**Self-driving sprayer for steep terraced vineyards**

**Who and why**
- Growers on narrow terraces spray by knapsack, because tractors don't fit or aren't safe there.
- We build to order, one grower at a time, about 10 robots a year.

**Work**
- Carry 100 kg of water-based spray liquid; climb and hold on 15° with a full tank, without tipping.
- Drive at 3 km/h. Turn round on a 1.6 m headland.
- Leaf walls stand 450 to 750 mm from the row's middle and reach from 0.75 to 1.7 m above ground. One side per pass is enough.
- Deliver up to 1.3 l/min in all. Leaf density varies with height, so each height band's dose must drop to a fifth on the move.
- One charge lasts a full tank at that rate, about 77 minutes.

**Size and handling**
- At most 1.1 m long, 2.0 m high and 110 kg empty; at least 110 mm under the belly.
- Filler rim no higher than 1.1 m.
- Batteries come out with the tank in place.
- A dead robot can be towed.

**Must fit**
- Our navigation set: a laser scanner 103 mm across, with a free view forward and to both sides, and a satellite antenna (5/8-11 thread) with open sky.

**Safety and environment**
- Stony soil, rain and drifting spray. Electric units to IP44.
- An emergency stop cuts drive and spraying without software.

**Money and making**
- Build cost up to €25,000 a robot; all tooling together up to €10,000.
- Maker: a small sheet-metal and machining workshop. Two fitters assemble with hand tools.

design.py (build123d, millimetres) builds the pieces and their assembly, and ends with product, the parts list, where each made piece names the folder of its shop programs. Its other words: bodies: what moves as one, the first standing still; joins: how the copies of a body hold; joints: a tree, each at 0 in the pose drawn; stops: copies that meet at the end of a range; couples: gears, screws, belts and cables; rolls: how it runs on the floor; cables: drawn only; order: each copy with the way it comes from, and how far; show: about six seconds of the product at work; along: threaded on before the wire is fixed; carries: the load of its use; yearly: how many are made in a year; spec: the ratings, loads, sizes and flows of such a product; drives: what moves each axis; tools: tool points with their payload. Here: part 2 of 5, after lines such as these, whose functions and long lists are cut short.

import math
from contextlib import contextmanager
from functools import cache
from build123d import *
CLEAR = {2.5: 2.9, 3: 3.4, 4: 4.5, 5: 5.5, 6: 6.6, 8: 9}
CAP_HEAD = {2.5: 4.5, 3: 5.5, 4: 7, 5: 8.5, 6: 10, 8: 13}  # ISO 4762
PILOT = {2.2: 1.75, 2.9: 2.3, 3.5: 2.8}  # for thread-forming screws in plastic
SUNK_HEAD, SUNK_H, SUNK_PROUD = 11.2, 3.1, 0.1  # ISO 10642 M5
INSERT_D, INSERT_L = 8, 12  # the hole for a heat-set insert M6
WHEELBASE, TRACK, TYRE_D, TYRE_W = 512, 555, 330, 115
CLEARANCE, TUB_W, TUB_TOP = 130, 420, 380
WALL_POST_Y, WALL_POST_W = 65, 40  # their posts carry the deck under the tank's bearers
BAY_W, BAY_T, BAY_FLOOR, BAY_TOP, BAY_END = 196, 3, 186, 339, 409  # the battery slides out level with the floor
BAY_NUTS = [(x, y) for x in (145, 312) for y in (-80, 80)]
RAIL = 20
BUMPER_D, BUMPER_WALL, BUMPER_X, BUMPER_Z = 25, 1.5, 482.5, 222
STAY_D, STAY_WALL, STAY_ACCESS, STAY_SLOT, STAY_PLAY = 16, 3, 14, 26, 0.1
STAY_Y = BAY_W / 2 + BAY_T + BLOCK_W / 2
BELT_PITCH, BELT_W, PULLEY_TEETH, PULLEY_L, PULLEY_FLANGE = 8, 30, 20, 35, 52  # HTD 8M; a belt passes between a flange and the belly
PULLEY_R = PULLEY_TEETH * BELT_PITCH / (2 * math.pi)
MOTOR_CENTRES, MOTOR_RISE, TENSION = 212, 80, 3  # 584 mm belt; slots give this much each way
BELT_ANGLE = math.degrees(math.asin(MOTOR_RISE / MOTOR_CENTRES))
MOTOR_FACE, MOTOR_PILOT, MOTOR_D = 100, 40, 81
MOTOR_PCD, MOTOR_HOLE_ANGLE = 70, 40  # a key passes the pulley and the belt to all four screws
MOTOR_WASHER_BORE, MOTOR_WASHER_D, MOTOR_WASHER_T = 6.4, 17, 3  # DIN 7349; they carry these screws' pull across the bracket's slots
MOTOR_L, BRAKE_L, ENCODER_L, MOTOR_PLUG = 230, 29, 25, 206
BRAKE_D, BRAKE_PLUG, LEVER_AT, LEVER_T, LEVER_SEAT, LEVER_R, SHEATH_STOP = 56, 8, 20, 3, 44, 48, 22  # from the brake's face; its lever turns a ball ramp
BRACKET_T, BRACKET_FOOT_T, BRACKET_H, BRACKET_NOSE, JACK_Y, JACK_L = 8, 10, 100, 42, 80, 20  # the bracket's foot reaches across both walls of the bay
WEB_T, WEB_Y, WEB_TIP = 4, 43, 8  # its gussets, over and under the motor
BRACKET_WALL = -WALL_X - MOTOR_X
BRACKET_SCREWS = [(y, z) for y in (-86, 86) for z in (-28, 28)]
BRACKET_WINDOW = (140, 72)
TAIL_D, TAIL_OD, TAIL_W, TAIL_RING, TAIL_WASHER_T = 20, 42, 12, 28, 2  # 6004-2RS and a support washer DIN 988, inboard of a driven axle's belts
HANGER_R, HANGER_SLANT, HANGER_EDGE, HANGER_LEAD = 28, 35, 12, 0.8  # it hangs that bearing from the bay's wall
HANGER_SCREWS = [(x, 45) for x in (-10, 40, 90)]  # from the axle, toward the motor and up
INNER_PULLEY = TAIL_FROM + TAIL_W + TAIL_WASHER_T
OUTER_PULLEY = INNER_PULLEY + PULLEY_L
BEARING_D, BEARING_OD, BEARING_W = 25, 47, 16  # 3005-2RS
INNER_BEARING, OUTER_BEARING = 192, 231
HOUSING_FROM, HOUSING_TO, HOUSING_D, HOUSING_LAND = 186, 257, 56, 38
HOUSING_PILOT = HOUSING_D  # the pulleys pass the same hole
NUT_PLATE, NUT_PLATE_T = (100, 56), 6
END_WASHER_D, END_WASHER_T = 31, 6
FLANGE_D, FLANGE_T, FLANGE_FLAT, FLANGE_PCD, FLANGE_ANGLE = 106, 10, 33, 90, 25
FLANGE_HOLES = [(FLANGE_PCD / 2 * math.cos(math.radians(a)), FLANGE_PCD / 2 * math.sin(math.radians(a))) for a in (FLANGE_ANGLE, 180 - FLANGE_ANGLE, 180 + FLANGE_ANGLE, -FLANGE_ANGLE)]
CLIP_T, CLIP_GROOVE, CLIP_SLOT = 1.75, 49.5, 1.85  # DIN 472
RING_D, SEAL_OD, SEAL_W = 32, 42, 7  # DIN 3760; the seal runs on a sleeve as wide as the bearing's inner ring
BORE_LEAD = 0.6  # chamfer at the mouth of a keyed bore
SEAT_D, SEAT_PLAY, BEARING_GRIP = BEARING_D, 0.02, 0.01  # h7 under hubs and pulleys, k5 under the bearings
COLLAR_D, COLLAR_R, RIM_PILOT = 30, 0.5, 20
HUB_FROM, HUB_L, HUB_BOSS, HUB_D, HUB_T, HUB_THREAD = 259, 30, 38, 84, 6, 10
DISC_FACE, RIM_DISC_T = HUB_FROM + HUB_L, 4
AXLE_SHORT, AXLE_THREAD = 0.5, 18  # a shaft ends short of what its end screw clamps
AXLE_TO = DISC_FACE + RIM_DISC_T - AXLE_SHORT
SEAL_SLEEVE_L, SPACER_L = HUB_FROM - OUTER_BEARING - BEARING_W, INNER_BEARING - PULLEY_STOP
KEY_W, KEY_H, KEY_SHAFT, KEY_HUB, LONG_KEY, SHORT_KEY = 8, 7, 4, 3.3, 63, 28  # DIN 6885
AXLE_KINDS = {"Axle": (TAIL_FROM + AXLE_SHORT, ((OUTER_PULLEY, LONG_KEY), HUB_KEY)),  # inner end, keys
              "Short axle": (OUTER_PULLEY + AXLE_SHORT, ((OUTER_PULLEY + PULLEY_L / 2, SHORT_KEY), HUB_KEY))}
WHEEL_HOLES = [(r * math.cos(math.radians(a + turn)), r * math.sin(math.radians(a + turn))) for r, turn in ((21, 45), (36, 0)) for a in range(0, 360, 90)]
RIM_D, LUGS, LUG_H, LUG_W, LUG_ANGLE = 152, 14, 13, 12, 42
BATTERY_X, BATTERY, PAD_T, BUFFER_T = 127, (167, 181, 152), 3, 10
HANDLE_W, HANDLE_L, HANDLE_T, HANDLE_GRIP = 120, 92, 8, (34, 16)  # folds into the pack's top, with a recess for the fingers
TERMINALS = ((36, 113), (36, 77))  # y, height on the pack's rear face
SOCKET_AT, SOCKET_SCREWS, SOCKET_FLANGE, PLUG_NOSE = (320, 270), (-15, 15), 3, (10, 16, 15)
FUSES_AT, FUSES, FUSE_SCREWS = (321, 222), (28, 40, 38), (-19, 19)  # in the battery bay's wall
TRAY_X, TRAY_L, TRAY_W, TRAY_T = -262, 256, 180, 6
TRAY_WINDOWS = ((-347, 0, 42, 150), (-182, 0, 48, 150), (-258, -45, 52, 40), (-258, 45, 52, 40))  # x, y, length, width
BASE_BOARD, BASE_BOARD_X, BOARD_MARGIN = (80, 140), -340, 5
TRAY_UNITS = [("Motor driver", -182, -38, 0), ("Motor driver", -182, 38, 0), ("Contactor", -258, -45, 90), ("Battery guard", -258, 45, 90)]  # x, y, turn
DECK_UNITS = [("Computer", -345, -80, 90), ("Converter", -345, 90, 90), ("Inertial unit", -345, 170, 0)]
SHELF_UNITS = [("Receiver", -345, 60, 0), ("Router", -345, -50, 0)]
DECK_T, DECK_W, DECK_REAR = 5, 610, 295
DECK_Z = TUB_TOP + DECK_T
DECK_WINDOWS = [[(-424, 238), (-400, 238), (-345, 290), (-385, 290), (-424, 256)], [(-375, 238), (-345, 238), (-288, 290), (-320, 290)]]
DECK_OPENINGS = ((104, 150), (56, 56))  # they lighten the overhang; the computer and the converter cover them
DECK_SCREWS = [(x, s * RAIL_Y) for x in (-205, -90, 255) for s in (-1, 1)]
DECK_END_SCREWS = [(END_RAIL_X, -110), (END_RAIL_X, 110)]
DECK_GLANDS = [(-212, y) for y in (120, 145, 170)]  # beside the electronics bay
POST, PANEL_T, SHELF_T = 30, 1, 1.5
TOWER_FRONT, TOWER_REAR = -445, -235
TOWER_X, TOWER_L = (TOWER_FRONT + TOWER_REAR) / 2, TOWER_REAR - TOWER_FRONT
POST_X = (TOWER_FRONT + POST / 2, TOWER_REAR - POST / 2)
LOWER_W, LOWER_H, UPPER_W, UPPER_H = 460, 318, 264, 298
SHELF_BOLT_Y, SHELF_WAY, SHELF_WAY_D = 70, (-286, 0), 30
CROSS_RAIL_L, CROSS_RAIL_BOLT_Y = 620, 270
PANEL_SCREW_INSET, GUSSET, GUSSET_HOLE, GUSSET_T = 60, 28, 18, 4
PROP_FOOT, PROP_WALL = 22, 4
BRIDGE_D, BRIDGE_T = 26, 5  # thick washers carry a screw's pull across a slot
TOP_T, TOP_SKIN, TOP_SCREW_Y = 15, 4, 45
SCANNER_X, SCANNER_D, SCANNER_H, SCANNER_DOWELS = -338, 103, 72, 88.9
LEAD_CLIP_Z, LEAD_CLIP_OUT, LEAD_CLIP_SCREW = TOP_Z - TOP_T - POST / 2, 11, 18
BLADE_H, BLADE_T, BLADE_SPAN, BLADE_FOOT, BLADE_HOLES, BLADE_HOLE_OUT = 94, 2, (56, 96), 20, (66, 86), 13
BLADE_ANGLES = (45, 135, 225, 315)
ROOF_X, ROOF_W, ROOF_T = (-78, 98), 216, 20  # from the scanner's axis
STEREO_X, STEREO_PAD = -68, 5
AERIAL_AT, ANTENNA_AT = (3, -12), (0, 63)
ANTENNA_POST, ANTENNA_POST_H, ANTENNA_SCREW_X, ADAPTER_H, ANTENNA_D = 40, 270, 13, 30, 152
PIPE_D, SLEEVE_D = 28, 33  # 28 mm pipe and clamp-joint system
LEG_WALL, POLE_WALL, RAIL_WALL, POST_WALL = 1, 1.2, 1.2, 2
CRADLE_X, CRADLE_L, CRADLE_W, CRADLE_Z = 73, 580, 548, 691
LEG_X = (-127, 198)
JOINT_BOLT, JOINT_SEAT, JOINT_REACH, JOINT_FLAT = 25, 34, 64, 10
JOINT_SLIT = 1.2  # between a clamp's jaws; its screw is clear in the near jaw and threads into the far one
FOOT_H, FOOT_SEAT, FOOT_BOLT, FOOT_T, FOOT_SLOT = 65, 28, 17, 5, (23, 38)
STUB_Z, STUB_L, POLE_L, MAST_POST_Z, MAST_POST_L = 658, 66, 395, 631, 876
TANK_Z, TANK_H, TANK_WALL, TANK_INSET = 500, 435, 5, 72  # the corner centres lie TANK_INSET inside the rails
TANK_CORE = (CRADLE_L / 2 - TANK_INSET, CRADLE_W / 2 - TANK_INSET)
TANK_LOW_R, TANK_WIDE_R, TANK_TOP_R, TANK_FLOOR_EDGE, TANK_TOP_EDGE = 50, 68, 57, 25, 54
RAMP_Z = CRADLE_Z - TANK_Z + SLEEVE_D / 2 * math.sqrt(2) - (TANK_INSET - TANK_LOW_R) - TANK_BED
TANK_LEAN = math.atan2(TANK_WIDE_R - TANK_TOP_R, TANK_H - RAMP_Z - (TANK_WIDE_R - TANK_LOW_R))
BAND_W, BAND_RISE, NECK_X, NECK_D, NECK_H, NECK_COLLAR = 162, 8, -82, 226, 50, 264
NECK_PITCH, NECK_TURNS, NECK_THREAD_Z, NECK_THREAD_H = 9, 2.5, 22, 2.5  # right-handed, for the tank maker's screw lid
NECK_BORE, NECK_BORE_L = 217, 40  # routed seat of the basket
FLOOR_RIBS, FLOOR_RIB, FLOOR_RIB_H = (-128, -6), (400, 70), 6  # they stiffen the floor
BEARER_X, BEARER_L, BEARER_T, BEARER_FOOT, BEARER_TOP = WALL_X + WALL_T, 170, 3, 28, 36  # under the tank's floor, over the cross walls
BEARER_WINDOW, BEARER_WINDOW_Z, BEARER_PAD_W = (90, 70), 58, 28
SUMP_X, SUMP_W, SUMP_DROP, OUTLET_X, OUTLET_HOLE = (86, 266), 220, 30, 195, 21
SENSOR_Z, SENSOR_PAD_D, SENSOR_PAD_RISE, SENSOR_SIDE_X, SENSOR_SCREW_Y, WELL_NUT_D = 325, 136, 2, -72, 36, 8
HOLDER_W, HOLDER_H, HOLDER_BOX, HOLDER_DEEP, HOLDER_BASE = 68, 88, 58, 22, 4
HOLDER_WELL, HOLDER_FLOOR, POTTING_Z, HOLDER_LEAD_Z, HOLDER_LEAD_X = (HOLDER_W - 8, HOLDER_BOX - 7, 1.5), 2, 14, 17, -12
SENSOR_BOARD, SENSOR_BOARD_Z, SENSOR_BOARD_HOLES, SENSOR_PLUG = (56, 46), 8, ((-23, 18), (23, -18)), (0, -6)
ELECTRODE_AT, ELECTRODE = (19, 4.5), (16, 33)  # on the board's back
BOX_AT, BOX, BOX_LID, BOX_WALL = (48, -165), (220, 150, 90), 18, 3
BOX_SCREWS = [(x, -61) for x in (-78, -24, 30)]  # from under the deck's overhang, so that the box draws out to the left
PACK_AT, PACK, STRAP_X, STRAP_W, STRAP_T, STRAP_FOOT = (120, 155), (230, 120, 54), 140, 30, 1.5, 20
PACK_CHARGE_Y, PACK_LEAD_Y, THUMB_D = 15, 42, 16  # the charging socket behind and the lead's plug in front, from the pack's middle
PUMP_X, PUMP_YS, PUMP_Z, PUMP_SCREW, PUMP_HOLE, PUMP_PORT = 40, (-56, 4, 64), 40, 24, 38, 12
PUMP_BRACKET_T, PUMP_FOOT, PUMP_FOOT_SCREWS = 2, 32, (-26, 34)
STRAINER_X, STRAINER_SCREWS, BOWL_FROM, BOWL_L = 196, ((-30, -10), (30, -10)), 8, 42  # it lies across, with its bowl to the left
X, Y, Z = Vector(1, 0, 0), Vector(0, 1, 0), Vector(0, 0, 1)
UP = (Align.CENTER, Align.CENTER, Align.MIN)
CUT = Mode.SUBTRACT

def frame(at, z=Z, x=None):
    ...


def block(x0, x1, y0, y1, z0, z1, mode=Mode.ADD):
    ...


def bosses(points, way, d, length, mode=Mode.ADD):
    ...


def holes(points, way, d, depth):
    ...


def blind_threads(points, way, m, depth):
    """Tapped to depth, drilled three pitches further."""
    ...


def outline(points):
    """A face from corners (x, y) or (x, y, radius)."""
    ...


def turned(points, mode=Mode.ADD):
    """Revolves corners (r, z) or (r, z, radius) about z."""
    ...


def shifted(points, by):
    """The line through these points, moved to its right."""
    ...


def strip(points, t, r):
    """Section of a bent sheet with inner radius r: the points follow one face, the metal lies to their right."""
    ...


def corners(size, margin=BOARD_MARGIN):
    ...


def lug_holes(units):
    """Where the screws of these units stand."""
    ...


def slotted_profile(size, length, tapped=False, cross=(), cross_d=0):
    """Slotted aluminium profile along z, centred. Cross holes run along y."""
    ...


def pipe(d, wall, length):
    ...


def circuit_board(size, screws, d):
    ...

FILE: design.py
# ======================================================================== carrier: drive
def axle_profile(start):
    """Corners (r, z) along the outside, from the inner end to the wheel end."""
    seat, journal, collar, pilot = (SEAT_D - SEAT_PLAY) / 2, (BEARING_D + BEARING_GRIP) / 2, COLLAR_D / 2, (RIM_PILOT - SEAT_PLAY) / 2
    inner, outer, shoulder = INNER_BEARING + BEARING_W, OUTER_BEARING + BEARING_W, DISC_FACE - AXLE_SHORT
    tail, land = (TAIL_D + BEARING_GRIP) / 2, INNER_PULLEY + AXLE_SHORT
    end = [(tail - 0.5, start), (tail, start + 1), (tail, land), (seat - 0.5, land), (seat, land + 0.5)] if start < land else [(seat - 1, start), (seat, start + 1)]
    return [*end, (seat, INNER_BEARING - 1), (journal, INNER_BEARING), (journal, inner, COLLAR_R), (collar, inner),
            (collar, OUTER_BEARING), (journal, OUTER_BEARING, COLLAR_R), (journal, outer), (seat, outer + 1), (seat, shoulder - 0.5), (seat - 0.5, shoulder), (pilot, shoulder), (pilot, AXLE_TO - 1), (pilot - 1, AXLE_TO)]


def stub_axle(start, keys):
    with BuildPart() as axle:
        turned([(0, start), *axle_profile(start), (0, AXLE_TO)])
        blind_threads([(0, 0, start)], Z, 8, AXLE_THREAD)
        blind_threads([(0, 0, AXLE_TO)], -Z, 8, AXLE_THREAD)
        for middle, length in keys:
            with BuildSketch(Plane((0, SEAT_D / 2 - KEY_SHAFT, middle), x_dir=Z, z_dir=Y)):
                SlotOverall(length, KEY_W)
            extrude(amount=KEY_SHAFT, mode=CUT)
    return axle.part


@cache
def make_axle():
    return stub_axle(*AXLE_KINDS["Axle"])


@cache
def make_short_axle():
    return stub_axle(*AXLE_KINDS["Short axle"])


def axle_ring(length):
    """Bears on a bearing's inner ring; its chamfered end is z = length."""
    r = RING_D / 2
    with BuildPart() as ring:
        turned([(SEAT_D / 2, 0), (r, 0), (r, length - 0.5), (r - 0.3, length), (SEAT_D / 2 + 0.3, length), (SEAT_D / 2, length - 0.3)])
    return ring.part


@cache
def make_seal_sleeve():
    return axle_ring(SEAL_SLEEVE_L)


@cache
def make_pulley_spacer():
    return axle_ring(SPACER_L)


@cache
def make_nut_plate():
    """Drops over the sliding housing's pilot, inside the tub, and slides with it."""
    with BuildPart() as plate:
        with BuildSketch():
            RectangleRounded(*NUT_PLATE, 6)
            Circle(HOUSING_PILOT / 2 + 10)
            with Locations((0, -HOUSING_PILOT / 2)):
                SlotCenterToCenter(HOUSING_PILOT, HOUSING_PILOT + 0.4, rotation=90, mode=CUT)
        extrude(amount=NUT_PLATE_T)
        holes([(*p, 0) for p in FLANGE_HOLES], Z, 6, NUT_PLATE_T)
    return plate.part


@cache
def make_end_washer():
    return pipe(END_WASHER_D, (END_WASHER_D - CLEAR[8]) / 2, END_WASHER_T)


@cache
def make_key(length):
    with BuildPart() as key:
        with BuildSketch():
            SlotOverall(length, KEY_W)
        extrude(amount=KEY_H)
        chamfer(key.edges().group_by(Axis.Z)[0] + key.edges().group_by(Axis.Z)[-1], 0.2)
    return key.part


def housing_outside():
    r, pilot, wall = HOUSING_D / 2, HOUSING_PILOT / 2, TUB_W / 2
    return [(pilot - 1, HOUSING_FROM), (pilot, HOUSING_FROM + 1), (pilot, wall), (FLANGE_D / 2, wall), (FLANGE_D / 2, wall + FLANGE_T), (r, wall + FLANGE_T), (r, HOUSING_TO - 1), (r - 1, HOUSING_TO)]


def housing_inside():
    r, seal, stop = BEARING_OD / 2, HOUSING_TO - SEAL_W, OUTER_BEARING + BEARING_W
    return [(r + 0.5, HOUSING_FROM), (r, HOUSING_FROM + 1), (r, stop), (HOUSING_LAND / 2, stop), (HOUSING_LAND / 2, seal), (SEAL_OD / 2, seal), (SEAL_OD / 2, HOUSING_TO - 1), (SEAL_OD / 2 + 0.5, HOUSING_TO)]


@cache
def make_bearing_housing():
    with BuildPart() as housing:
        turned(housing_outside() + housing_inside()[::-1])
        holes([(0, 0, INNER_BEARING)], -Z, CLIP_GROOVE, CLIP_SLOT)
        block(-FLANGE_D, FLANGE_D, -FLANGE_D, -FLANGE_FLAT, HOUSING_FROM, HOUSING_TO, CUT)  # keeps the ground clearance
        holes([(*p, TUB_W / 2) for p in FLANGE_HOLES], Z, CLEAR[6], FLANGE_T)
    return housing.part


@cache
def make_bearing_inner(bore, shoulder, width):
    with BuildPart() as ring:
        turned([(bore / 2, 0, 0.6), (shoulder / 2, 0), (shoulder / 2, width), (bore / 2, width, 0.6)])
    return ring.part


@cache
def make_bearing_outer(shoulder, outside, width):
    lip, land = shoulder / 2 + 0.05, outside / 2 - 3.5
    with BuildPart() as ring:
        turned([(lip, 0.3), (land, 0.3), (land, 0), (outside / 2, 0, 0.6), (outside / 2, width, 0.6), (land, width), (land, width - 0.3), (lip, width - 0.3)])
    return ring.part


def hanger_plate(bore):
    """About the axle, with x toward the motor and y up."""
    (x, y), slant = HANGER_SCREWS[-1], math.radians(HANGER_SLANT)
    end, top = x + HANGER_EDGE, y + HANGER_EDGE
    under = lambda x: x * math.tan(slant) - HANGER_R / math.cos(slant)
    with BuildPart() as plate:
        with BuildSketch():
            add(outline([(-HANGER_R, top, 8), (-HANGER_R, under(-HANGER_R), HANGER_R), (end, under(end), 8), (end, top, 8)]))
            Circle(bore / 2, mode=CUT)
        extrude(amount=TAIL_W)
        holes([(*p, 0) for p in HANGER_SCREWS], Z, 8, TAIL_W)
    return plate.part


@cache
def make_axle_hanger():
    """The tail bearing floats in its bore, 42 H7; the cartridge locates the axle."""
    with BuildPart() as hanger:
        add(hanger_plate(TAIL_OD))
        chamfer(hanger.faces().sort_by(Axis.Z)[-1].inner_wires().sort_by(SortBy.LENGTH)[-1].edges(), HANGER_LEAD)
    return hanger.part


@cache
def make_support_washer():
    return pipe(TAIL_RING, (TAIL_RING - TAIL_D - 0.1) / 2, TAIL_WASHER_T)


@cache
def make_circlip():
    with BuildPart() as clip:
        with BuildSketch():
            Circle(CLIP_GROOVE / 2)
            with Locations((0, -0.8)):
                Circle(CLIP_GROOVE / 2 - 3.6, mode=CUT)
            with Locations((-6.5, -20.5), (6.5, -20.5)):
                Circle(3)
                Circle(1.25, mode=CUT)
            Rectangle(7.3, CLIP_GROOVE, align=(Align.CENTER, Align.MAX), mode=CUT)
        extrude(amount=CLIP_T)
    return clip.part


@cache
def make_shaft_seal():
    r, out = RING_D / 2, SEAL_OD / 2
    with BuildPart() as seal:
        turned([(r + 1.5, 0), (out - 0.5, 0), (out, 0.7), (out, 6.3), (out - 0.5, SEAL_W), (out - 1.5, SEAL_W), (out - 1.5, 2), (r + 2.2, 2), (r + 2.5, 6.5), (r + 1.5, 6.5), (r, 5), (r + 1.4, 2)])
    return seal.part


def hub_profile():
    flange = HUB_L - HUB_T
    return [(HUB_BOSS / 2 - 0.5, 0), (HUB_BOSS / 2, 0.5), (HUB_BOSS / 2, flange), (HUB_D / 2 - 0.5, flange), (HUB_D / 2, flange + 0.5), (HUB_D / 2, HUB_L - 0.5), (HUB_D / 2 - 0.5, HUB_L)]


@cache
def make_hub():
    with BuildPart() as hub:
        turned([(SEAT_D / 2, BORE_LEAD), (SEAT_D / 2 + BORE_LEAD, 0), *hub_profile(), (SEAT_D / 2, HUB_L)])
        block(-KEY_W / 2, KEY_W / 2, 0, SEAT_D / 2 + KEY_HUB, 0, HUB_L, CUT)
        blind_threads([(*p, HUB_L) for p in WHEEL_HOLES], -Z, 6, HUB_THREAD)
    return hub.part


@cache
def make_wheel_rim():
    """Two pressed halves, back to back; z = 0 is the tyre's middle."""
    r, disc = RIM_D / 2, DISC_FACE - TRACK / 2 + RIM_DISC_T / 2
    with BuildPart() as rim:
        revolve(Plane.XZ * strip([(r + 13, 51), (r + 10, 44), (r, 44), (r, 28), (r - 14, disc), (RIM_PILOT / 2 + 0.1, disc)], RIM_DISC_T / 2, 1.5), Axis.Z)
        revolve(Plane.XZ * strip([(RIM_PILOT / 2 + 0.1, disc), (r - 14, disc), (r, -10), (r, -44), (r + 10, -44), (r + 13, -51)], RIM_DISC_T / 2, 1.5), Axis.Z)
        holes([(*p, 0) for p in WHEEL_HOLES], Z, CLEAR[6], 30)
    return rim.part


@cache
def make_tyre():
    r, top, w = RIM_D / 2, TYRE_D / 2, TYRE_W / 2
    crown = top - LUG_H
    outer = [(r, 44, 3.5), (r + 13, 44), (r + 16, 52, 6), (r + 42, w, 60), (crown - 3, w - 3, 20), (crown, 0, 70)]
    inner = [(r, 33), (r + 16, 35, 10), (r + 40, w - 8, 25), (crown - 11, w - 10, 14), (crown - 8, 0, 60)]
    both = lambda half: half + [(p[0], -p[1], *p[2:]) for p in half[-2::-1]]
    with BuildPart() as tread:
        turned([(crown - 24, w - 4), (top - 6, w + 1, 7), (top, 20), (top, -30), (crown - 6, -30), (crown - 6, w - 12)])
    lug = tread.part & Plane.YZ.location * Location((-22, w / 2 - 3, top - 25), (0, 0, 90 + LUG_ANGLE)) * Box(88, LUG_W, 60)
    with BuildPart() as tyre:
        turned(both(outer) + both(inner)[::-1])
        with PolarLocations(0, LUGS):
            add(lug)
        with PolarLocations(0, LUGS, 180 / LUGS):
            add(lug.mirror(Plane.XY))
    return tyre.part


def toothed_pulley(length, flanges):
    r, bore = PULLEY_R - 0.686, SEAT_D / 2
    with BuildPart() as pulley:
        with BuildSketch():
            Circle(r)
            with PolarLocations(r, PULLEY_TEETH):
                add(outline([(0.5, -3.2), (0.5, 3.2), (-3.5, 2.3, 1.8), (-3.5, -2.3, 1.8)]), mode=CUT)
        extrude(amount=length)
        if flanges:
            bosses([(0, 0, 0), (0, 0, length - 1.5)], Z, PULLEY_FLANGE, 1.5)
        mouth = [(bore + BORE_LEAD, 0), (bore, BORE_LEAD)] if flanges else [(bore, 0)]  # square where the support washer bears
        turned([(0, 0), *mouth, (bore, length - BORE_LEAD), (bore + BORE_LEAD, length), (0, length)], CUT)
        block(-KEY_W / 2, KEY_W / 2, 0, bore + KEY_HUB, 0, length, CUT)
    return pulley.part


@cache
def make_pulley():
    return toothed_pulley(PULLEY_L, True)


@cache
def make_twin_pulley():
    """Both belts of a side lie on it. It has no flanges, so that it slides into their loops."""
    return toothed_pulley(2 * PULLEY_L, False)


@cache
def make_belt(centres, angle):
    """An endless belt round two equal pulleys on the x axis; its teeth are phased for a run at this angle."""
    arc, step = math.pi * PULLEY_R, 360 / PULLEY_TEETH

    def point(s, h):
        s %= 2 * (centres + arc)
        side, s = (1, s) if s < centres + arc else (-1, s - centres - arc)
        a = max(s - centres, 0) / PULLEY_R
        return centres / 2 + side * (min(s, centres) - centres / 2 + (PULLEY_R + h) * math.sin(a)), side * (PULLEY_R + h) * math.cos(a)

    first = (90 + angle) % step / step * BELT_PITCH
    tooth = [(-2.9, -0.64), (-1.5, -3.8), (1.5, -3.8), (2.9, -0.64)]
    with BuildPart() as belt:
        with BuildSketch():
            with Locations((centres / 2, 0)):
                SlotCenterToCenter(centres, 2 * PULLEY_R + 3.1)
            add(outline([point(first + k * BELT_PITCH + u, h) for k in range(round(2 * (centres + arc) / BELT_PITCH)) for u, h in tooth]), mode=CUT)
        extrude(amount=BELT_W / 2, both=True)
    return belt.part


MOTOR_HOLES = [(MOTOR_PCD / 2 * math.cos(math.radians(a)), MOTOR_PCD / 2 * math.sin(math.radians(a))) for a in range(MOTOR_HOLE_ANGLE, 360, 90)]


@cache
def make_gearmotor():
    with BuildPart() as motor:
        turned([(0, -MOTOR_L), (37, -MOTOR_L), (38, 1 - MOTOR_L), (38, -105), (MOTOR_D / 2, -105), (MOTOR_D / 2, -1), (MOTOR_D / 2 - 1, 0), (MOTOR_PILOT / 2, 0), (MOTOR_PILOT / 2, 3), (COLLAR_D / 2 + 0.05, 3), (COLLAR_D / 2 + 0.05, -30), (0, -30)])
        holes([(*p, 0) for p in MOTOR_HOLES], -Z, 6, 14)
        block(-9, 9, 36, 46, -MOTOR_PLUG - 12, 12 - MOTOR_PLUG)  # four-pole plug, for motor and thermistor
    return motor.part


@cache
def make_gearmotor_brake():
    r, seat, lever, slot = BRAKE_D / 2, LEVER_SEAT / 2 - 0.05, -MOTOR_L - LEVER_AT, LEVER_T / 2 + 0.1
    with BuildPart() as brake:
        turned([(0, -MOTOR_L - BRAKE_L), (r, -MOTOR_L - BRAKE_L, 1), (r, -MOTOR_L), (0, -MOTOR_L)])
        block(0, LEVER_R + 5, SHEATH_STOP, SHEATH_STOP + 3, lever - 7, lever + 7)  # stops the Bowden cable's sheath
        turned([(seat, lever - slot), (r + 0.5, lever - slot), (r + 0.5, lever + slot), (seat, lever + slot)], CUT)
        holes([(LEVER_R, SHEATH_STOP, lever)], Y, 5, 3)
        block(-7, 7, r - 3, r + 7, -MOTOR_L - BRAKE_PLUG - 4, 4 - MOTOR_L - BRAKE_PLUG)  # two-pole plug
    return brake.part


@cache
def make_gearmotor_lever():
    with BuildPart() as lever:
        with BuildSketch(Plane.XY.offset(-MOTOR_L - LEVER_AT)):
            Circle(BRAKE_D / 2)
            with Locations((LEVER_R / 2, 0)):
                SlotCenterToCenter(LEVER_R, 10)
            Circle(LEVER_SEAT / 2, mode=CUT)
        extrude(amount=LEVER_T / 2, both=True)
    return lever.part


@cache
def make_gearmotor_encoder():
    front = -MOTOR_L - BRAKE_L
    with BuildPart() as encoder:
        turned([(0, front - ENCODER_L), (22, front - ENCODER_L, 3), (22, front), (0, front)])
        block(-7, 7, 20, 29, front - ENCODER_L / 2 - 6, front - ENCODER_L / 2 + 6)
    return encoder.part


@cache
def make_gearmotor_shaft():
    shoulder, end, seat = INNER_PULLEY - MOTOR_FACE, OUTER_PULLEY - MOTOR_FACE - AXLE_SHORT, (SEAT_D - SEAT_PLAY) / 2
    with BuildPart() as shaft:
        turned([(0, -29.9), (COLLAR_D / 2, -29.9), (COLLAR_D / 2, shoulder), (seat, shoulder), (seat, end - 1), (seat - 1, end), (4, end), (4, end - AXLE_THREAD), (0, end - AXLE_THREAD)])
        block(0.01 - KEY_W / 2, KEY_W / 2 - 0.01, seat - KEY_SHAFT, seat - KEY_SHAFT + KEY_H, end - 33, end - 1)  # DIN 6885 B 8 x 7 x 32
    return shaft.part


@cache
def make_motor_bracket():
    """The plate that carries the motor. Like the foot and gussets welded to it, it is drawn about the motor's axis, and z = 0 is the motor's face."""
    h = BRACKET_H / 2
    with BuildPart() as bracket:
        with BuildSketch():
            add(outline([(BRACKET_WALL, -h), (BRACKET_NOSE, -h, 3), (BRACKET_NOSE, h, 3), (BRACKET_WALL, h)]))
            SlotCenterToCenter(2 * TENSION, MOTOR_PILOT + 1, rotation=BELT_ANGLE, mode=CUT)
            with Locations(*MOTOR_HOLES):
                SlotCenterToCenter(2 * TENSION, CLEAR[6], rotation=BELT_ANGLE, mode=CUT)
        extrude(amount=BRACKET_T)
    return bracket.part


@cache
def make_motor_washer():
    return pipe(MOTOR_WASHER_D, (MOTOR_WASHER_D - MOTOR_WASHER_BORE) / 2, MOTOR_WASHER_T)


@cache
def make_bracket_foot():
    """Lies on the cross wall."""
    with BuildPart() as foot:
        with BuildSketch(Plane((BRACKET_WALL, 0, -MOTOR_FACE), x_dir=Z, z_dir=X)):
            Rectangle(2 * MOTOR_FACE, BRACKET_H)
            RectangleRounded(*BRACKET_WINDOW, 20, mode=CUT)
        extrude(amount=BRACKET_FOOT_T)
        holes([(BRACKET_WALL, z, y - MOTOR_FACE) for y, z in (*BRACKET_SCREWS, (JACK_Y, 0))], X, 6, BRACKET_FOOT_T)
    return foot.part


@cache
def make_bracket_gusset():
    root, end = BRACKET_WALL + BRACKET_FOOT_T, WEB_T - 2 * MOTOR_FACE
    with BuildPart() as gusset:
        extrude(Plane.XZ * outline([(root, 0), (root, end), (root + WEB_TIP, end, 3), (BRACKET_NOSE - WEB_T, -WEB_TIP, 3), (BRACKET_NOSE - WEB_T, 0)]), WEB_T / 2, both=True)
    return gusset.part


# ======================================================================== carrier: electrics
@cache
def make_battery():
    length, width, height = BATTERY
    with BuildPart() as pack:
        Box(length, width, height, align=(Align.MIN, Align.CENTER, Align.MIN))
        fillet(pack.edges().filter_by(Axis.X), 6)
        bosses([(length, y, z) for y, z in TERMINALS], X, 16, 4)
        bosses([(length, y, z) for y, z in TERMINALS], X, 9, 10)
        add(make_battery_handle(), mode=CUT)
        block(length - HANDLE_T - HANDLE_GRIP[0], length - HANDLE_T, HANDLE_T - HANDLE_W / 2, HANDLE_W / 2 - HANDLE_T, height - HANDLE_GRIP[1], height, CUT)
    return pack.part


@cache
def make_battery_handle():
    length, _, height = BATTERY
    with BuildPart() as handle:
        block(length - HANDLE_L, length, -HANDLE_W / 2, HANDLE_W / 2, height - HANDLE_T, height)
        block(length - HANDLE_L, length - HANDLE_T, HANDLE_T - HANDLE_W / 2, HANDLE_W / 2 - HANDLE_T, height - HANDLE_T, height, CUT)
        bosses([(length - HANDLE_L + HANDLE_T / 2, y, height - HANDLE_T / 2) for y in (-HANDLE_W / 2 - 6, HANDLE_W / 2 - 2)], Y, 6, 8)  # its pivots sit in the pack
    return handle.part


@cache
def make_battery_pad(thick, pack_width):
    with BuildPart() as pad:
        Box(RAIL, pack_width - 20, thick, align=UP)
    return pad.part


@cache
def make_battery_stop():
    back, (hole_x, hole_y) = BATTERY_X + BATTERY[0], BAY_NUTS[-1]
    with BuildPart() as stop:
        extrude(Plane.XZ * strip([(hole_x - back + 10, 0), (0, 0), (0, 22)], BAY_T, BAY_T), hole_y + 10, both=True)
        holes([(hole_x - back, y, 0) for y in (-hole_y, hole_y)], Z, CLEAR[5], BAY_T)
    return stop.part


@cache
def make_battery_socket():
    """Lies behind the bay's wall, whose inner face is z = 0, so that the battery slides past."""
    with BuildPart() as socket:
        block(-7, 7, -21, 21, -BAY_T - SOCKET_FLANGE, -BAY_T)
        block(-7, 7, -10, 10, -26, -BAY_T)
        Box(*PLUG_NOSE, align=(Align.CENTER, Align.CENTER, Align.MAX), mode=CUT)
        holes([(0, y, 0) for y in SOCKET_SCREWS], -Z, CLEAR[4], BAY_T + SOCKET_FLANGE)
    return socket.part


@cache
def make_fuse_block():
    """Lies behind the bay's wall like the socket; its lid opens into the bay."""
    width, height, depth = FUSES
    with BuildPart() as fuses:
        block(FUSE_SCREWS[0] - 4.5, FUSE_SCREWS[1] + 4.5, -7, 7, -BAY_T - SOCKET_FLANGE, -BAY_T)
        block(-width / 2, width / 2, -height / 2, height / 2, -BAY_T - depth, -BAY_T)
        block(1 - width / 2, width / 2 - 1, 1 - height / 2, height / 2 - 1, -BAY_T, 4)
        holes([(x, 0, 0) for x in FUSE_SCREWS], -Z, CLEAR[4], BAY_T + SOCKET_FLANGE)
    return fuses.part


@cache
def make_battery_plug():
    with BuildPart() as plug:
        Box(14, 21, 22, align=UP)
        fillet(plug.edges().filter_by(Axis.Z), 2)
        Box(*PLUG_NOSE, align=(Align.CENTER, Align.CENTER, Align.MAX))
    return plug.part


TRAY_THREADS = {4: lug_holes(TRAY_UNITS), 3: [(BASE_BOARD_X + x, y) for x, y in corners(BASE_BOARD)]}


@cache
def make_tray():
    with BuildPart() as tray:
        with BuildSketch():
            with Locations((TRAY_X, 0)):
                RectangleRounded(TRAY_L, TRAY_W, 6)
            with Locations(*[(-x, y) for x, y in BAY_NUTS]):
                Circle(CLEAR[5] / 2, mode=CUT)
            for x, y, length, width in TRAY_WINDOWS:
                with Locations((x, y)):
                    RectangleRounded(length, width, 6, mode=CUT)
        extrude(amount=TRAY_T)
        for m, points in TRAY_THREADS.items():
            holes([(*p, 0) for p in points], Z, m, TRAY_T)
    return tray.part


@cache
def make_base_board():
    return circuit_board(BASE_BOARD, corners(BASE_BOARD), 3.2)


# ======================================================================== deck and tower
FOOT_BOLTS = [p for s in (-1, 1) for y in [s * CRADLE_W / 2] for p in (  # the front feet stand across, the rear feet along
    (LEG_X[0], y + s * FOOT_SLOT[0]), (LEG_X[0], y - s * FOOT_SLOT[1]), (LEG_X[1] - FOOT_SLOT[1], y), (LEG_X[1] + FOOT_SLOT[1], y))]
BEARER_SCREWS = [(BEARER_X - BEARER_FOOT + 8, s * WALL_POST_Y) for s in (-1, 1)]
STRAP_SCREWS = [(STRAP_X, PACK_AT[1] + s * (PACK[1] / 2 + STRAP_FOOT - 7)) for s in (-1, 1)]
PACK_STOPS = [(PACK_AT[0] + s * (PACK[0] + head + 1) / 2, PACK_AT[1] - PACK_CHARGE_Y) for s, head in ((-1, CAP_HEAD[4]), (1, THUMB_D))]  # screw heads at the pack's ends

PUMP_FOOT_HOLES = [(PUMP_X + PUMP_FOOT - 8, y) for y in PUMP_FOOT_SCREWS]
DECK_THREADS = [*lug_holes(DECK_UNITS), *STRAP_SCREWS, *PACK_STOPS, *PUMP_FOOT_HOLES, *((STRAINER_X + x, y) for x, y in STRAINER_SCREWS), *((s * x, y) for x, y in BEARER_SCREWS for s in (-1, 1))]


def deck_plate():
    w = DECK_W / 2
    half = [(DECK_REAR, w - 22, 5), (DECK_REAR - 22, w, 5), (TOWER_FRONT + 55, w, 10), (TOWER_FRONT, w - 45, 10)]
    with BuildPart() as deck:
        with BuildSketch():
            add(outline(half + [(x, -y, r) for x, y, r in half[::-1]]))
            add([outline([(x, s * y, 3) for x, y in window]) for window in DECK_WINDOWS for s in (-1, 1)], mode=CUT)
            for (_, x, y, _), size in zip(DECK_UNITS, DECK_OPENINGS):
                with Locations((x, y)):
                    RectangleRounded(*size, 10, mode=CUT)
            with Locations(*[(BOX_AT[0] + x, BOX_AT[1] + y) for x, y in BOX_SCREWS]):
                Circle(DECK_T / 2, mode=CUT)
            with Locations(*FOOT_BOLTS, *[(x, s * y) for x, y in zip(POST_X, (STAY_Y, CROSS_RAIL_BOLT_Y)) for s in (-1, 1)]):
                Circle(CLEAR[6] / 2, mode=CUT)
        extrude(amount=DECK_T)
        holes([(*p, 0) for p in DECK_THREADS], Z, 4, DECK_T)
        holes([(*p, 0) for p in DECK_GLANDS], Z, 12, DECK_T)
    return deck.part


@cache
def make_deck():
    with BuildPart() as deck:
        add(deck_plate())
        with Locations(*[(*p, DECK_T) for p in DECK_SCREWS + DECK_END_SCREWS]):
            CounterSinkHole(CLEAR[5] / 2, SUNK_HEAD / 2, counter_sink_angle=90)
    return deck.part


@cache
def make_tower_prop():
    """Stands on a front bumper stay, whose axis is x, and carries the deck's overhang."""
    top, h = TUB_TOP - BUMPER_Z, POST / 2
    with BuildPart() as prop:
        extrude(Plane.XZ * outline([(h, -h, 2), (h, top), (-h, top), (-h, h, 3), (-h - PROP_FOOT, h, 2), (-h - PROP_FOOT, -h, 2)]), h, both=True)
        holes([(h, 0, 0)], -X, STAY_D + 0.8, POST + PROP_FOOT)
        holes([(0, 0, top)], -Z, INSERT_D, INSERT_L)
        holes([(0, 0, top)], -Z, 6.4, INSERT_L + 6)
        with BuildSketch(Plane.YZ.offset(h)), Locations((0, top / 2)):
            RectangleRounded(POST - 2 * PROP_WALL, top - 4 * INSERT_L, 6)  # hollow toward the tub
        extrude(amount=PROP_WALL - POST, mode=CUT)
    return prop.part


@cache
def make_cross_rail():
    return slotted_profile(POST, CROSS_RAIL_L, cross=(-CROSS_RAIL_BOLT_Y, CROSS_RAIL_BOLT_Y), cross_d=CLEAR[6])


@cache
def make_front_post():
    return slotted_profile(POST, LOWER_H, cross=((POST - LOWER_H) / 2, (LOWER_H - POST) / 2), cross_d=CLEAR[8])


@cache
def make_rear_post():
    return slotted_profile(POST, LOWER_H - POST, cross=(LOWER_H / 2 - POST,), cross_d=CLEAR[8])


@cache
def make_upper_post():
    return slotted_profile(POST, UPPER_H, cross=((POST - UPPER_H) / 2, (UPPER_H - POST) / 2), cross_d=CLEAR[8])


@cache
def make_lower_beam():
    return slotted_profile(POST, LOWER_W - 2 * POST, tapped=True)


@cache
def make_lower_foot_beam():
    return slotted_profile(POST, LOWER_W - 2 * POST, tapped=True, cross=(-STAY_Y, STAY_Y), cross_d=CLEAR[6])


@cache
def make_upper_beam():
    return slotted_profile(POST, UPPER_W - 2 * POST, tapped=True)


@cache
def make_upper_foot_beam():
    return slotted_profile(POST, UPPER_W - 2 * POST, tapped=True, cross=(-SHELF_BOLT_Y, SHELF_BOLT_Y), cross_d=CLEAR[5])


@cache
def make_gusset():
    """Cast corner bracket: its legs lie along x and z."""
    with BuildPart() as gusset:
        extrude(Plane.XZ * outline([(0, 0), (GUSSET, 0), (GUSSET, GUSSET_T), (GUSSET_T, GUSSET), (0, GUSSET)]), GUSSET / 2, both=True)
        block(GUSSET_T, GUSSET, 3 - GUSSET / 2, GUSSET / 2 - 3, GUSSET_T, GUSSET, CUT)
        holes([(GUSSET_HOLE, 0, 0)], Z, CLEAR[5], GUSSET_T)
        holes([(0, 0, GUSSET_HOLE)], X, CLEAR[5], GUSSET_T)
    return gusset.part


@cache
def make_lower_side_panel():
    a, b = TOWER_L / 2, (TOWER_L - POST) / 2
    with BuildPart() as panel:
        with BuildSketch():
            add(outline([(-a, 0), (a - POST - 0.5, 0), (a - POST - 0.5, POST + 0.5, 1), (a, POST + 0.5), (a, LOWER_H), (-a, LOWER_H)]))
            with Locations((-b, POST / 2), (-b, LOWER_H - POST / 2), (b, LOWER_H - POST / 2)):
                Circle(CLEAR[8] / 2, mode=CUT)
            with Locations((b, PANEL_SCREW_INSET)):
                Circle(CLEAR[5] / 2, mode=CUT)
        extrude(amount=PANEL_T / 2, both=True)
    return panel.part


@cache
def make_upper_side_panel():
    with BuildPart() as panel:
        with BuildSketch():
            RectangleRounded(TOWER_L, UPPER_H, 1.5)
            with Locations(*corners((TOWER_L, UPPER_H), POST / 2)):
                Circle(CLEAR[8] / 2, mode=CUT)
        extrude(amount=PANEL_T / 2, both=True)
    return panel.part


def front_panel_screws(width, height):
    return [(a * (width - POST) / 2, b * (height / 2 - PANEL_SCREW_INSET)) for a in (-1, 1) for b in (-1, 1)]


def front_panel(width, height):
    with BuildPart() as panel:
        with BuildSketch():
            RectangleRounded(width + 2 * PANEL_T, height, 1.5)
            with Locations(*front_panel_screws(width, height)):
                Circle(CLEAR[5] / 2, mode=CUT)
        extrude(amount=PANEL_T)
    return panel.part


@cache
def make_lower_front_panel():
    return front_panel(LOWER_W, LOWER_H)


@cache
def make_upper_front_panel():
    return front_panel(UPPER_W, UPPER_H)


@cache
def make_shelf():
    with BuildPart() as shelf:
        with BuildSketch():
            with Locations((TOWER_X, 0)):
                RectangleRounded(TOWER_L, LOWER_W + 2 * PANEL_T, 2)
            with Locations(*[(x, s * SHELF_BOLT_Y) for x in POST_X for s in (-1, 1)]):
                Circle(CLEAR[5] / 2, mode=CUT)
            with Locations(*lug_holes(SHELF_UNITS)):
                Circle(CLEAR[4] / 2, mode=CUT)
            with Locations(SHELF_WAY):
                Circle(SHELF_WAY_D / 2, mode=CUT)
        extrude(amount=SHELF_T)
    return shelf.part


def blade_holes(side):
    """Screw places about the scanner's axis: side -1 for the blades' feet, 1 for their heads."""
    return [tuple((Rot(0, 0, a) * Pos(r, side * BLADE_HOLE_OUT)).position)[:2] for a in BLADE_ANGLES for r in BLADE_HOLES]


TOP_SCREWS = [(x - SCANNER_X, s * TOP_SCREW_Y) for x in POST_X for s in (-1, 1)]


def ribbed_plate(x0, x1, width, thick, solid):
    """A plate under z = 0, hollowed from below between ribs, with full bosses at the places in solid."""
    with BuildPart() as plate:
        block(x0, x1, -width / 2, width / 2, -thick, 0)
        fillet(plate.edges().filter_by(Axis.Z), 3)
        with BuildSketch(Plane.XY.offset(-thick)):
            with Locations(((x0 + x1) / 2, 0)), GridLocations((x1 - x0 - 4) / 3, (width - 4) / 4, 3, 4):
                RectangleRounded((x1 - x0 - 4) / 3 - 4, (width - 4) / 4 - 4, 4)
        extrude(amount=thick - TOP_SKIN, mode=CUT)
        bosses([(*p, 0) for p in solid], -Z, 17, thick)
    return plate.part


@cache
def make_top_plate():
    """About the scanner's axis, top face at z = 0."""
    with BuildPart() as plate:
        add(ribbed_plate(TOWER_FRONT - SCANNER_X, TOWER_REAR - SCANNER_X, UPPER_W + 2 * PANEL_T, TOP_T, [*TOP_SCREWS, *blade_holes(-1), (0, 0)]))
        holes([(*p, 0) for p in TOP_SCREWS], -Z, CLEAR[5], TOP_T)
        holes([(*p, 0) for p in TOP_SCREWS], -Z, 10.5, 2)
        holes([(*p, 0) for p in blade_holes(-1)], -Z, PILOT[3.5], TOP_T)
        holes([(0, 0, 0)], -Z, 6.8, TOP_T)
        holes([(0, 0, -6)], -Z, 12, TOP_T)
        bosses([(0, s * SCANNER_DOWELS / 2, 0) for s in (-1, 1)], Z, 3.7, 4)  # they aim the scanner
    return plate.part


@cache
def make_scanner():
    r = SCANNER_D / 2
    with BuildPart() as case:
        turned([(3.175, 0), (r, 0, 1), (r, 18), (r - 8, 18), (r - 8, 56), (r, 56), (r, SCANNER_H - 2, 3), (r - 12, SCANNER_H), (0, SCANNER_H), (0, 8), (3.175, 8)])  # 1/4-20 socket
        bosses([(r - 2, 0, 9)], X, 10, 10)
        holes([(0, s * SCANNER_DOWELS / 2, 0) for s in (-1, 1)], Z, 4, 5.5)
    return case.part


@cache
def make_scanner_window():
    with BuildPart() as window:
        turned([(SCANNER_D / 2 - 8, 18), (SCANNER_D / 2 - 1, 18), (SCANNER_D / 2 - 1, 56), (SCANNER_D / 2 - 8, 56)])
    return window.part


@cache
def make_bridge_washer():
    return pipe(BRIDGE_D, (BRIDGE_D - CLEAR[6]) / 2, BRIDGE_T)


@cache
def make_lead_clip():
    """Its tab lies against x = 0."""
    with BuildPart() as clip:
        with BuildSketch():
            with Locations((LEAD_CLIP_OUT, 0)):
                Circle(8.5)
                Circle(5.8, mode=CUT)
            add(outline([(0, -3), (3, -3), (3, LEAD_CLIP_SCREW + 7), (0, LEAD_CLIP_SCREW + 7)]))
        extrude(amount=6, both=True)
        holes([(0, LEAD_CLIP_SCREW, 0)], X, CLEAR[5], 3)
    return clip.part


@cache
def make_roof_blade():
    """Stands edge-on to the scanner, along x."""
    t = BLADE_T / 2
    with BuildPart() as blade:
        extrude(Plane.YZ.offset(BLADE_SPAN[0]) * strip([(-BLADE_FOOT, BLADE_T), (-t, BLADE_T), (-t, BLADE_H), (BLADE_FOOT, BLADE_H)], BLADE_T, BLADE_T), BLADE_SPAN[1] - BLADE_SPAN[0])
        holes([(r, -BLADE_HOLE_OUT, 0) for r in BLADE_HOLES], Z, 4, BLADE_T)
        holes([(r, BLADE_HOLE_OUT, BLADE_H) for r in BLADE_HOLES], -Z, CLEAR[4], BLADE_T)
    return blade.part


ANTENNA_SCREWS = [(ANTENNA_AT[0] + s * ANTENNA_SCREW_X, ANTENNA_AT[1]) for s in (-1, 1)]


@cache
def make_roof():
    with BuildPart() as roof:
        add(ribbed_plate(*ROOF_X, ROOF_W, ROOF_T, [*blade_holes(1), *ANTENNA_SCREWS, (STEREO_X, 0)]))
        block(ROOF_X[0], STEREO_X + 14, -25, 25, 0, STEREO_PAD)
        block(STEREO_X + 11.2, STEREO_X + 14, -25, 25, 0, STEREO_PAD + 3)  # aims the camera
        holes([(*p, 0) for p in blade_holes(1)], -Z, CLEAR[4], ROOF_T)
        holes([(*p, 0) for p in ANTENNA_SCREWS], -Z, 3.9, ROOF_T)
        holes([(*p, -TOP_SKIN) for p in ANTENNA_SCREWS], -Z, 8, ROOF_T)
        holes([(STEREO_X, 0, STEREO_PAD)], -Z, 6.8, ROOF_T)
        holes([(STEREO_X, 0, -2)], -Z, 12, ROOF_T)
        holes([(*AERIAL_AT, 0)], -Z, 10.4, ROOF_T)
        holes([(*AERIAL_AT, -TOP_SKIN)], -Z, 19, ROOF_T)
    return roof.part


@cache
def make_stereo_camera():
    """Looks along -x; its 1/4-20 socket is at the origin."""
    with BuildPart() as camera:
        with BuildSketch(Plane.YZ.offset(-22)), Locations((0, 15)):
            RectangleRounded(175, 30, 11)
        extrude(amount=33)
        fillet(camera.faces().sort_by(Axis.X)[0].edges(), 3)
        with BuildSketch(Plane.YZ.offset(11)), Locations((0, 15)):
            RectangleRounded(169, 24, 8)
        extrude(amount=-1.5, mode=CUT)
        holes([(-22, y, 15) for y in (-60, 60)], X, 16, 2)
        holes([(0, 0, 0)], Z, 6.35, 7)
    return camera.part


@cache
def make_stereo_camera_back():
    with BuildPart() as back:
        with BuildSketch(Plane.YZ.offset(9.5)), Locations((0, 15)):
            RectangleRounded(169, 24, 8)
        extrude(amount=1.5)
    return back.part


@cache
def make_aerial():
    with BuildPart() as aerial:
        turned([(0, -14), (5, -14), (5, 0), (8, 0), (8, 6), (6, 8), (6, 40), (5, 42), (5, 84), (0, 84)])
        with BuildSketch(Plane.XY.offset(80)):
            RectangleRounded(14, 22, 5)
        extrude(amount=153)
        fillet(aerial.edges().group_by(Axis.Z)[-1], 3)
    return aerial.part


@cache
def make_aerial_nut():
    with BuildPart() as nut:
        with BuildSketch():
            RegularPolygon(7, 6, major_radius=False)
            Circle(5, mode=CUT)
        extrude(amount=3)
    return nut.part


@cache
def make_antenna_post():
    with BuildPart() as post:
        Box(ANTENNA_POST, ANTENNA_POST, ANTENNA_POST_H, align=UP)
        fillet(post.edges().filter_by(Axis.Z), 2)
        with Locations((0, 0, 14)):
            Box(ANTENNA_POST - 6, ANTENNA_POST - 6, ANTENNA_POST_H - 30, align=UP, mode=CUT)
        holes([(0, 0, 0)], Z, 14, 14)
        holes([(s * ANTENNA_SCREW_X, 0, 0) for s in (-1, 1)], Z, PILOT[3.5], 14)
        holes([(0, 0, ANTENNA_POST_H)], -Z, INSERT_D, INSERT_L)
        holes([(0, 0, ANTENNA_POST_H)], -Z, 6.4, 16)
    return post.part


@cache
def make_antenna_adapter():
    with BuildPart() as adapter:  # M6 stud below, 5/8-11 above
        turned([(0, -10), (3, -10), (3, 0), (16, 0, 1), (16, ADAPTER_H, 1), (7.94, ADAPTER_H), (7.94, ADAPTER_H + 14), (0, ADAPTER_H + 14)])
    return adapter.part


@cache
def make_antenna():
    r = ANTENNA_D / 2
    with BuildPart() as base:
        turned([(7.94, 0), (30, 0, 3), (44, 27, 14), (r - 3, 35), (r, 38), (r, 41), (0, 41), (0, 16), (7.94, 16)])
        bosses([(0, 22, 0)], -Z, 9, 10)
    return base.part


@cache
def make_antenna_dome():
    r = ANTENNA_D / 2
    with BuildPart() as dome:
        with BuildSketch(Plane.XZ):
            with BuildLine():
                Polyline((0, 64), (0, 41), (r, 41))
                Spline((r, 41), (r - 22, 57), (0, 64), tangents=((0, 1), (-1, 0)))
            make_face()
        revolve(axis=Axis.Z)
    return dome.part


# ======================================================================== cradle
def pipe_sockets(*arms):
    """The arms (way, face) of a clamp joint: the pipe goes in along way, and the screw that draws the halves shut comes from face."""
    for way, face in arms:
        bosses([(0, 0, 0)], way, SLEEVE_D - 0.2, JOINT_REACH)
    for way, face in arms:
        holes([way * JOINT_SEAT], way, PIPE_D, JOINT_REACH)
        for s, d in ((1, CLEAR[6]), (-1, 6)):
            holes([way * JOINT_BOLT], face * s, d, JOINT_FLAT)
            holes([way * JOINT_BOLT + face * s * JOINT_FLAT], face * s, 13, SLEEVE_D)
        across = way.cross(face)
        add(Solid.make_box(2 * SLEEVE_D, JOINT_REACH, JOINT_SLIT, Plane(-across * SLEEVE_D - face * JOINT_SLIT / 2, x_dir=across, z_dir=face)), mode=CUT)


@cache
def corner_shells():
    """The inner and the outer shell, which two screws draw onto all three pipes."""
    with BuildPart() as joint:
        Cylinder(SLEEVE_D / 2, 38)
        pipe_sockets((X, -Y), (Y, -X))
        Hole(PIPE_D / 2)
    return joint.solids().sort_by(SortBy.VOLUME)


def make_corner_joint():
    return corner_shells()[1]


def make_corner_inner_shell():
    return corner_shells()[0]


@cache
def make_tee_joint():
    with BuildPart() as joint:
        Cylinder(SLEEVE_D / 2, 36, rotation=(0, 90, 0))
        pipe_sockets((-Z, -Y))
        holes([(-SLEEVE_D, 0, 0)], X, PIPE_D, 2 * SLEEVE_D)
    return joint.part


@cache
def make_pipe_foot():
    with BuildPart() as foot:
        with BuildSketch():
            SlotCenterToCenter(2 * FOOT_SLOT[1], 26)
            with GridLocations(sum(FOOT_SLOT), 0, 2, 1):
                SlotCenterToCenter(FOOT_SLOT[1] - FOOT_SLOT[0], CLEAR[6], mode=CUT)
        extrude(amount=FOOT_T)
        Cylinder(SLEEVE_D / 2 - 0.5, FOOT_H, align=UP)
        holes([(0, 0, FOOT_SEAT)], Z, PIPE_D, FOOT_H)
        holes([(0, -JOINT_FLAT, FOOT_BOLT)], -Y, 13, SLEEVE_D)
        holes([(0, 0, FOOT_BOLT)], -Y, CLEAR[6], JOINT_FLAT)
        holes([(0, 0, FOOT_BOLT)], Y, 6, SLEEVE_D)
        block(-SLEEVE_D / 2, SLEEVE_D / 2, -JOINT_SLIT / 2, JOINT_SLIT / 2, FOOT_T, FOOT_H, CUT)
    return foot.part


@cache
def make_side_pipe():
    return pipe(PIPE_D, RAIL_WALL, CRADLE_L - 2 * JOINT_SEAT)


@cache
def make_end_pipe():
    return pipe(PIPE_D, RAIL_WALL, CRADLE_W - 2 * JOINT_SEAT)


@cache
def make_leg():
    return pipe(PIPE_D, LEG_WALL, CRADLE_Z - JOINT_SEAT - DECK_Z - FOOT_SEAT)


@cache
def make_corner_stub():
    return pipe(PIPE_D, LEG_WALL, STUB_L)


@cache
def make_camera_pole():
    return pipe(PIPE_D, POLE_WALL, POLE_L)


@cache
def make_mast_post():
    return pipe(PIPE_D, POST_WALL, MAST_POST_L)


# ======================================================================== tank
def tank_wall(way, along=0):
    """The sensors' place on the leaning upper wall that faces this way: z out, y up."""
    core = TANK_CORE[abs(way.Y) > 0]
    out = core + TANK_TOP_R + (TANK_H - SENSOR_Z) * math.tan(TANK_LEAN)
    return frame(way * out + X * along + Z * SENSOR_Z, way * math.cos(TANK_LEAN) + Z * math.sin(TANK_LEAN), Z.cross(way))


SENSOR_SEATS = (tank_wall(-Y, SENSOR_SIDE_X) * Pos(0, 0, SENSOR_PAD_RISE), tank_wall(X))


def neck_thread():
    """About the neck's axis, in half turns."""
    r, h = NECK_D / 2, NECK_THREAD_H
    tooth = Plane.XZ * outline([(r - 1, NECK_THREAD_Z - 3.3), (r + h, NECK_THREAD_Z - 0.8), (r + h, NECK_THREAD_Z + 0.8), (r - 1, NECK_THREAD_Z + 3.3)])
    half_turn = Solid.sweep(tooth, Edge.make_helix(NECK_PITCH, NECK_PITCH / 2, r, center=(0, 0, NECK_THREAD_Z)), is_frenet=True)
    return [Location((0, 0, k * NECK_PITCH / 2), 90 + 180 * k) * half_turn for k in range(round(2 * NECK_TURNS))]


def tank_body(wall, neck_h=NECK_H):
    """The tank's outside, or with wall its room; z = 0 is the floor's underside."""
    a, b = TANK_CORE
    ramp = TANK_WIDE_R - TANK_LOW_R
    line = shifted([(0, TANK_H), (TANK_TOP_R, TANK_H), (TANK_WIDE_R, RAMP_Z + ramp), (TANK_LOW_R, RAMP_Z), (TANK_LOW_R, 0), (0, 0)], wall)
    radii = (TANK_TOP_EDGE - wall, 9 - wall, 4 + wall, TANK_FLOOR_EDGE - wall)
    side = Plane.XZ * outline([line[0], *((*p, r) for p, r in zip(line[1:], radii)), line[-1]])
    with BuildPart() as body:
        block(-a, a, -b, b, wall, TANK_H - wall)
        for turn, (out, half) in zip((0, 90, 180, 270), ((a, b), (b, a)) * 2):
            add(Rot(0, 0, turn) * Pos(out, -half) * Solid.extrude(side, Y * 2 * half))
            add(Rot(0, 0, turn) * Pos(out, half) * Solid.revolve(side, 90, Axis.Z))
        with BuildPart(mode=Mode.PRIVATE) as sump:
            block(SUMP_X[0] + wall, SUMP_X[1] - wall, wall - SUMP_W / 2, SUMP_W / 2 - wall, wall - SUMP_DROP, 60)
            fillet(sump.edges().filter_by(lambda e: e.center().Z < 59), 18 - wall)
        whole = body.part
        add(sump.part)
        fillet(new_edges(whole, sump.part, combined=body.part), 3 + wall)
        with BuildSketch(Plane.XY.offset(wall)), Locations(*[(x, 0) for x in FLOOR_RIBS]):
            SlotOverall(*(size - 2 * wall * math.tan(math.radians(15)) for size in FLOOR_RIB), rotation=90)
        extrude(amount=FLOOR_RIB_H, dir=-Z, taper=60)
        with BuildPart() as band:  # raised band under the neck, which fades into the sides
            w, top, half = b + TANK_TOP_R + 3.5 - wall, TANK_H + BAND_RISE - wall, BAND_W / 2 + 9 - wall
            extrude(Plane.YZ.offset(NECK_X) * outline([(-w, SENSOR_Z - 20), (w, SENSOR_Z - 20), (w, top, 50 - wall), (-w, top, 50 - wall)]), half, both=True)
            rims = lambda: [e for e in band.edges().filter_by(Plane.YZ) if e.center().Z > SENSOR_Z]
            chamfer(rims(), 16 - wall * (2 - math.sqrt(2)))
            fillet([e for e in rims() if abs(e.center().X - NECK_X) < half - 1], 12 - wall)
        with Locations((NECK_X, 0, TANK_H)):
            r, collar = NECK_D / 2, NECK_COLLAR / 2
            neck = shifted([(r, neck_h + wall), (r, 14), (collar - 8, 14), (collar + 14, -8), (collar + 14, -20)], wall)
            add(Solid.revolve(Plane.XZ * outline([(0, neck_h + wall), neck[0], (*neck[1], 5 + wall), (*neck[2], 8 - wall), *neck[3:], (0, -20)]), 360, Axis.Z))
            for half_turn in neck_thread() * (not wall):
                add(half_turn)
        with Locations(SENSOR_SEATS[0]):
            r = SENSOR_PAD_D / 2 - 0.2 * wall
            add(Solid.revolve(Plane.XZ * outline([(0, -wall), (r - 4, -wall), (r + 8, -wall - 6), (r + 8, -20), (0, -20)]), 360, Axis.Z))
    return body.part


@cache
def make_tank():
    with BuildPart() as tank:
        add(tank_body(0))
        add(tank_body(TANK_WALL), mode=CUT)
        holes([(NECK_X, 0, TANK_H + NECK_H)], -Z, NECK_BORE, NECK_BORE_L)
        holes([(OUTLET_X, 0, -SUMP_DROP)], Z, OUTLET_HOLE, 2 * TANK_WALL)
        for seat in SENSOR_SEATS:
            holes([(seat * Pos(0, y, 1)).position for y in (-SENSOR_SCREW_Y, SENSOR_SCREW_Y)], -Plane(seat).z_dir, WELL_NUT_D, 2 * TANK_WALL)
    return tank.part


@cache
def make_tank_bearer():
    """A Z with the outer face of its web on x = 0; the pumps' hoses pass its window."""
    top = TANK_Z - DECK_Z - PAD_T
    with BuildPart() as bearer:
        extrude(Plane.XZ * strip([(-BEARER_FOOT, BEARER_T), (-BEARER_T, BEARER_T), (-BEARER_T, top), (BEARER_TOP - BEARER_T, top)], BEARER_T, BEARER_T), BEARER_L / 2, both=True)
        with BuildSketch(Plane.YZ), Locations((0, BEARER_WINDOW_Z)):
            RectangleRounded(*BEARER_WINDOW, 15)
        extrude(amount=-BEARER_T, mode=CUT)
        holes([(x - BEARER_X, y, 0) for x, y in BEARER_SCREWS], Z, CLEAR[4], BEARER_T)
    return bearer.part


@cache
def make_bearer_pad():
    with BuildPart() as pad:
        Box(BEARER_PAD_W, BEARER_L, PAD_T, align=UP)
    return pad.part


@cache
def make_filler_basket():
    r = NECK_BORE / 2 - 0.5
    with BuildPart() as basket:
        turned([(NECK_D / 2 - 1, 0), (NECK_D / 2 - 1, 3, 1), (r - 2, 3, 2), (r - 12, -128), (0, -128), (0, -130), (r - 10, -130, 3), (r, 0)])
        with Locations((0, 0, -130)), PolarLocations(58, 16):
            Box(56, 6, 8, mode=CUT)
    return basket.part


@cache
def make_well_nut():
    with BuildPart() as nut:  # closed at its end; its flange is the seal under the holder
        turned([(2, 1), (6, 1), (6, 0), (WELL_NUT_D / 2, 0), (WELL_NUT_D / 2, -18), (0, -18), (0, -16), (2, -16)])
    return nut.part


@cache
def make_sensor_holder():
    """Open in front, and filled with clear resin over the board and its soldered lead. The electrode's pad dams its window."""
    w, h, tip = HOLDER_W / 2, HOLDER_H / 2, HOLDER_BOX / 2
    with BuildPart() as holder:
        extrude(outline([(a * x, b * y, 3) for a, b, order in ((1, 1, 1), (-1, 1, -1), (-1, -1, 1), (1, -1, -1)) for x, y in ((w, tip), (w - 16, h))[::order]]), HOLDER_BASE)
        with BuildSketch():
            RectangleRounded(HOLDER_W - 1, HOLDER_BOX, 5)
        extrude(amount=HOLDER_DEEP)
        bosses([(w - 2, SENSOR_PLUG[1], HOLDER_LEAD_Z)], X, 9, 6)
        with BuildSketch(Plane.XY.offset(HOLDER_FLOOR)):
            RectangleRounded(*HOLDER_WELL)
        extrude(amount=HOLDER_DEEP, mode=CUT)
        bosses([(*p, 0) for p in SENSOR_BOARD_HOLES], Z, 6, SENSOR_BOARD_Z)
        holes([(*p, 1.5) for p in SENSOR_BOARD_HOLES], Z, PILOT[2.2], SENSOR_BOARD_Z)
        holes([(0, y, 0) for y in (-SENSOR_SCREW_Y, SENSOR_SCREW_Y)], Z, CLEAR[4], HOLDER_BASE)
        with Locations(ELECTRODE_AT):
            Box(*ELECTRODE, 2 * HOLDER_BASE, mode=CUT)
        holes([(0, SENSOR_PLUG[1], HOLDER_LEAD_Z)], X, 4.5, HOLDER_W)  # the lead leaves by the nose at the side, or below
        holes([(HOLDER_LEAD_X, 0, HOLDER_LEAD_Z)], -Y, 5.5, HOLDER_BOX)
    return holder.part


@cache
def make_sensor_board():
    return circuit_board(SENSOR_BOARD, SENSOR_BOARD_HOLES, 2.7)
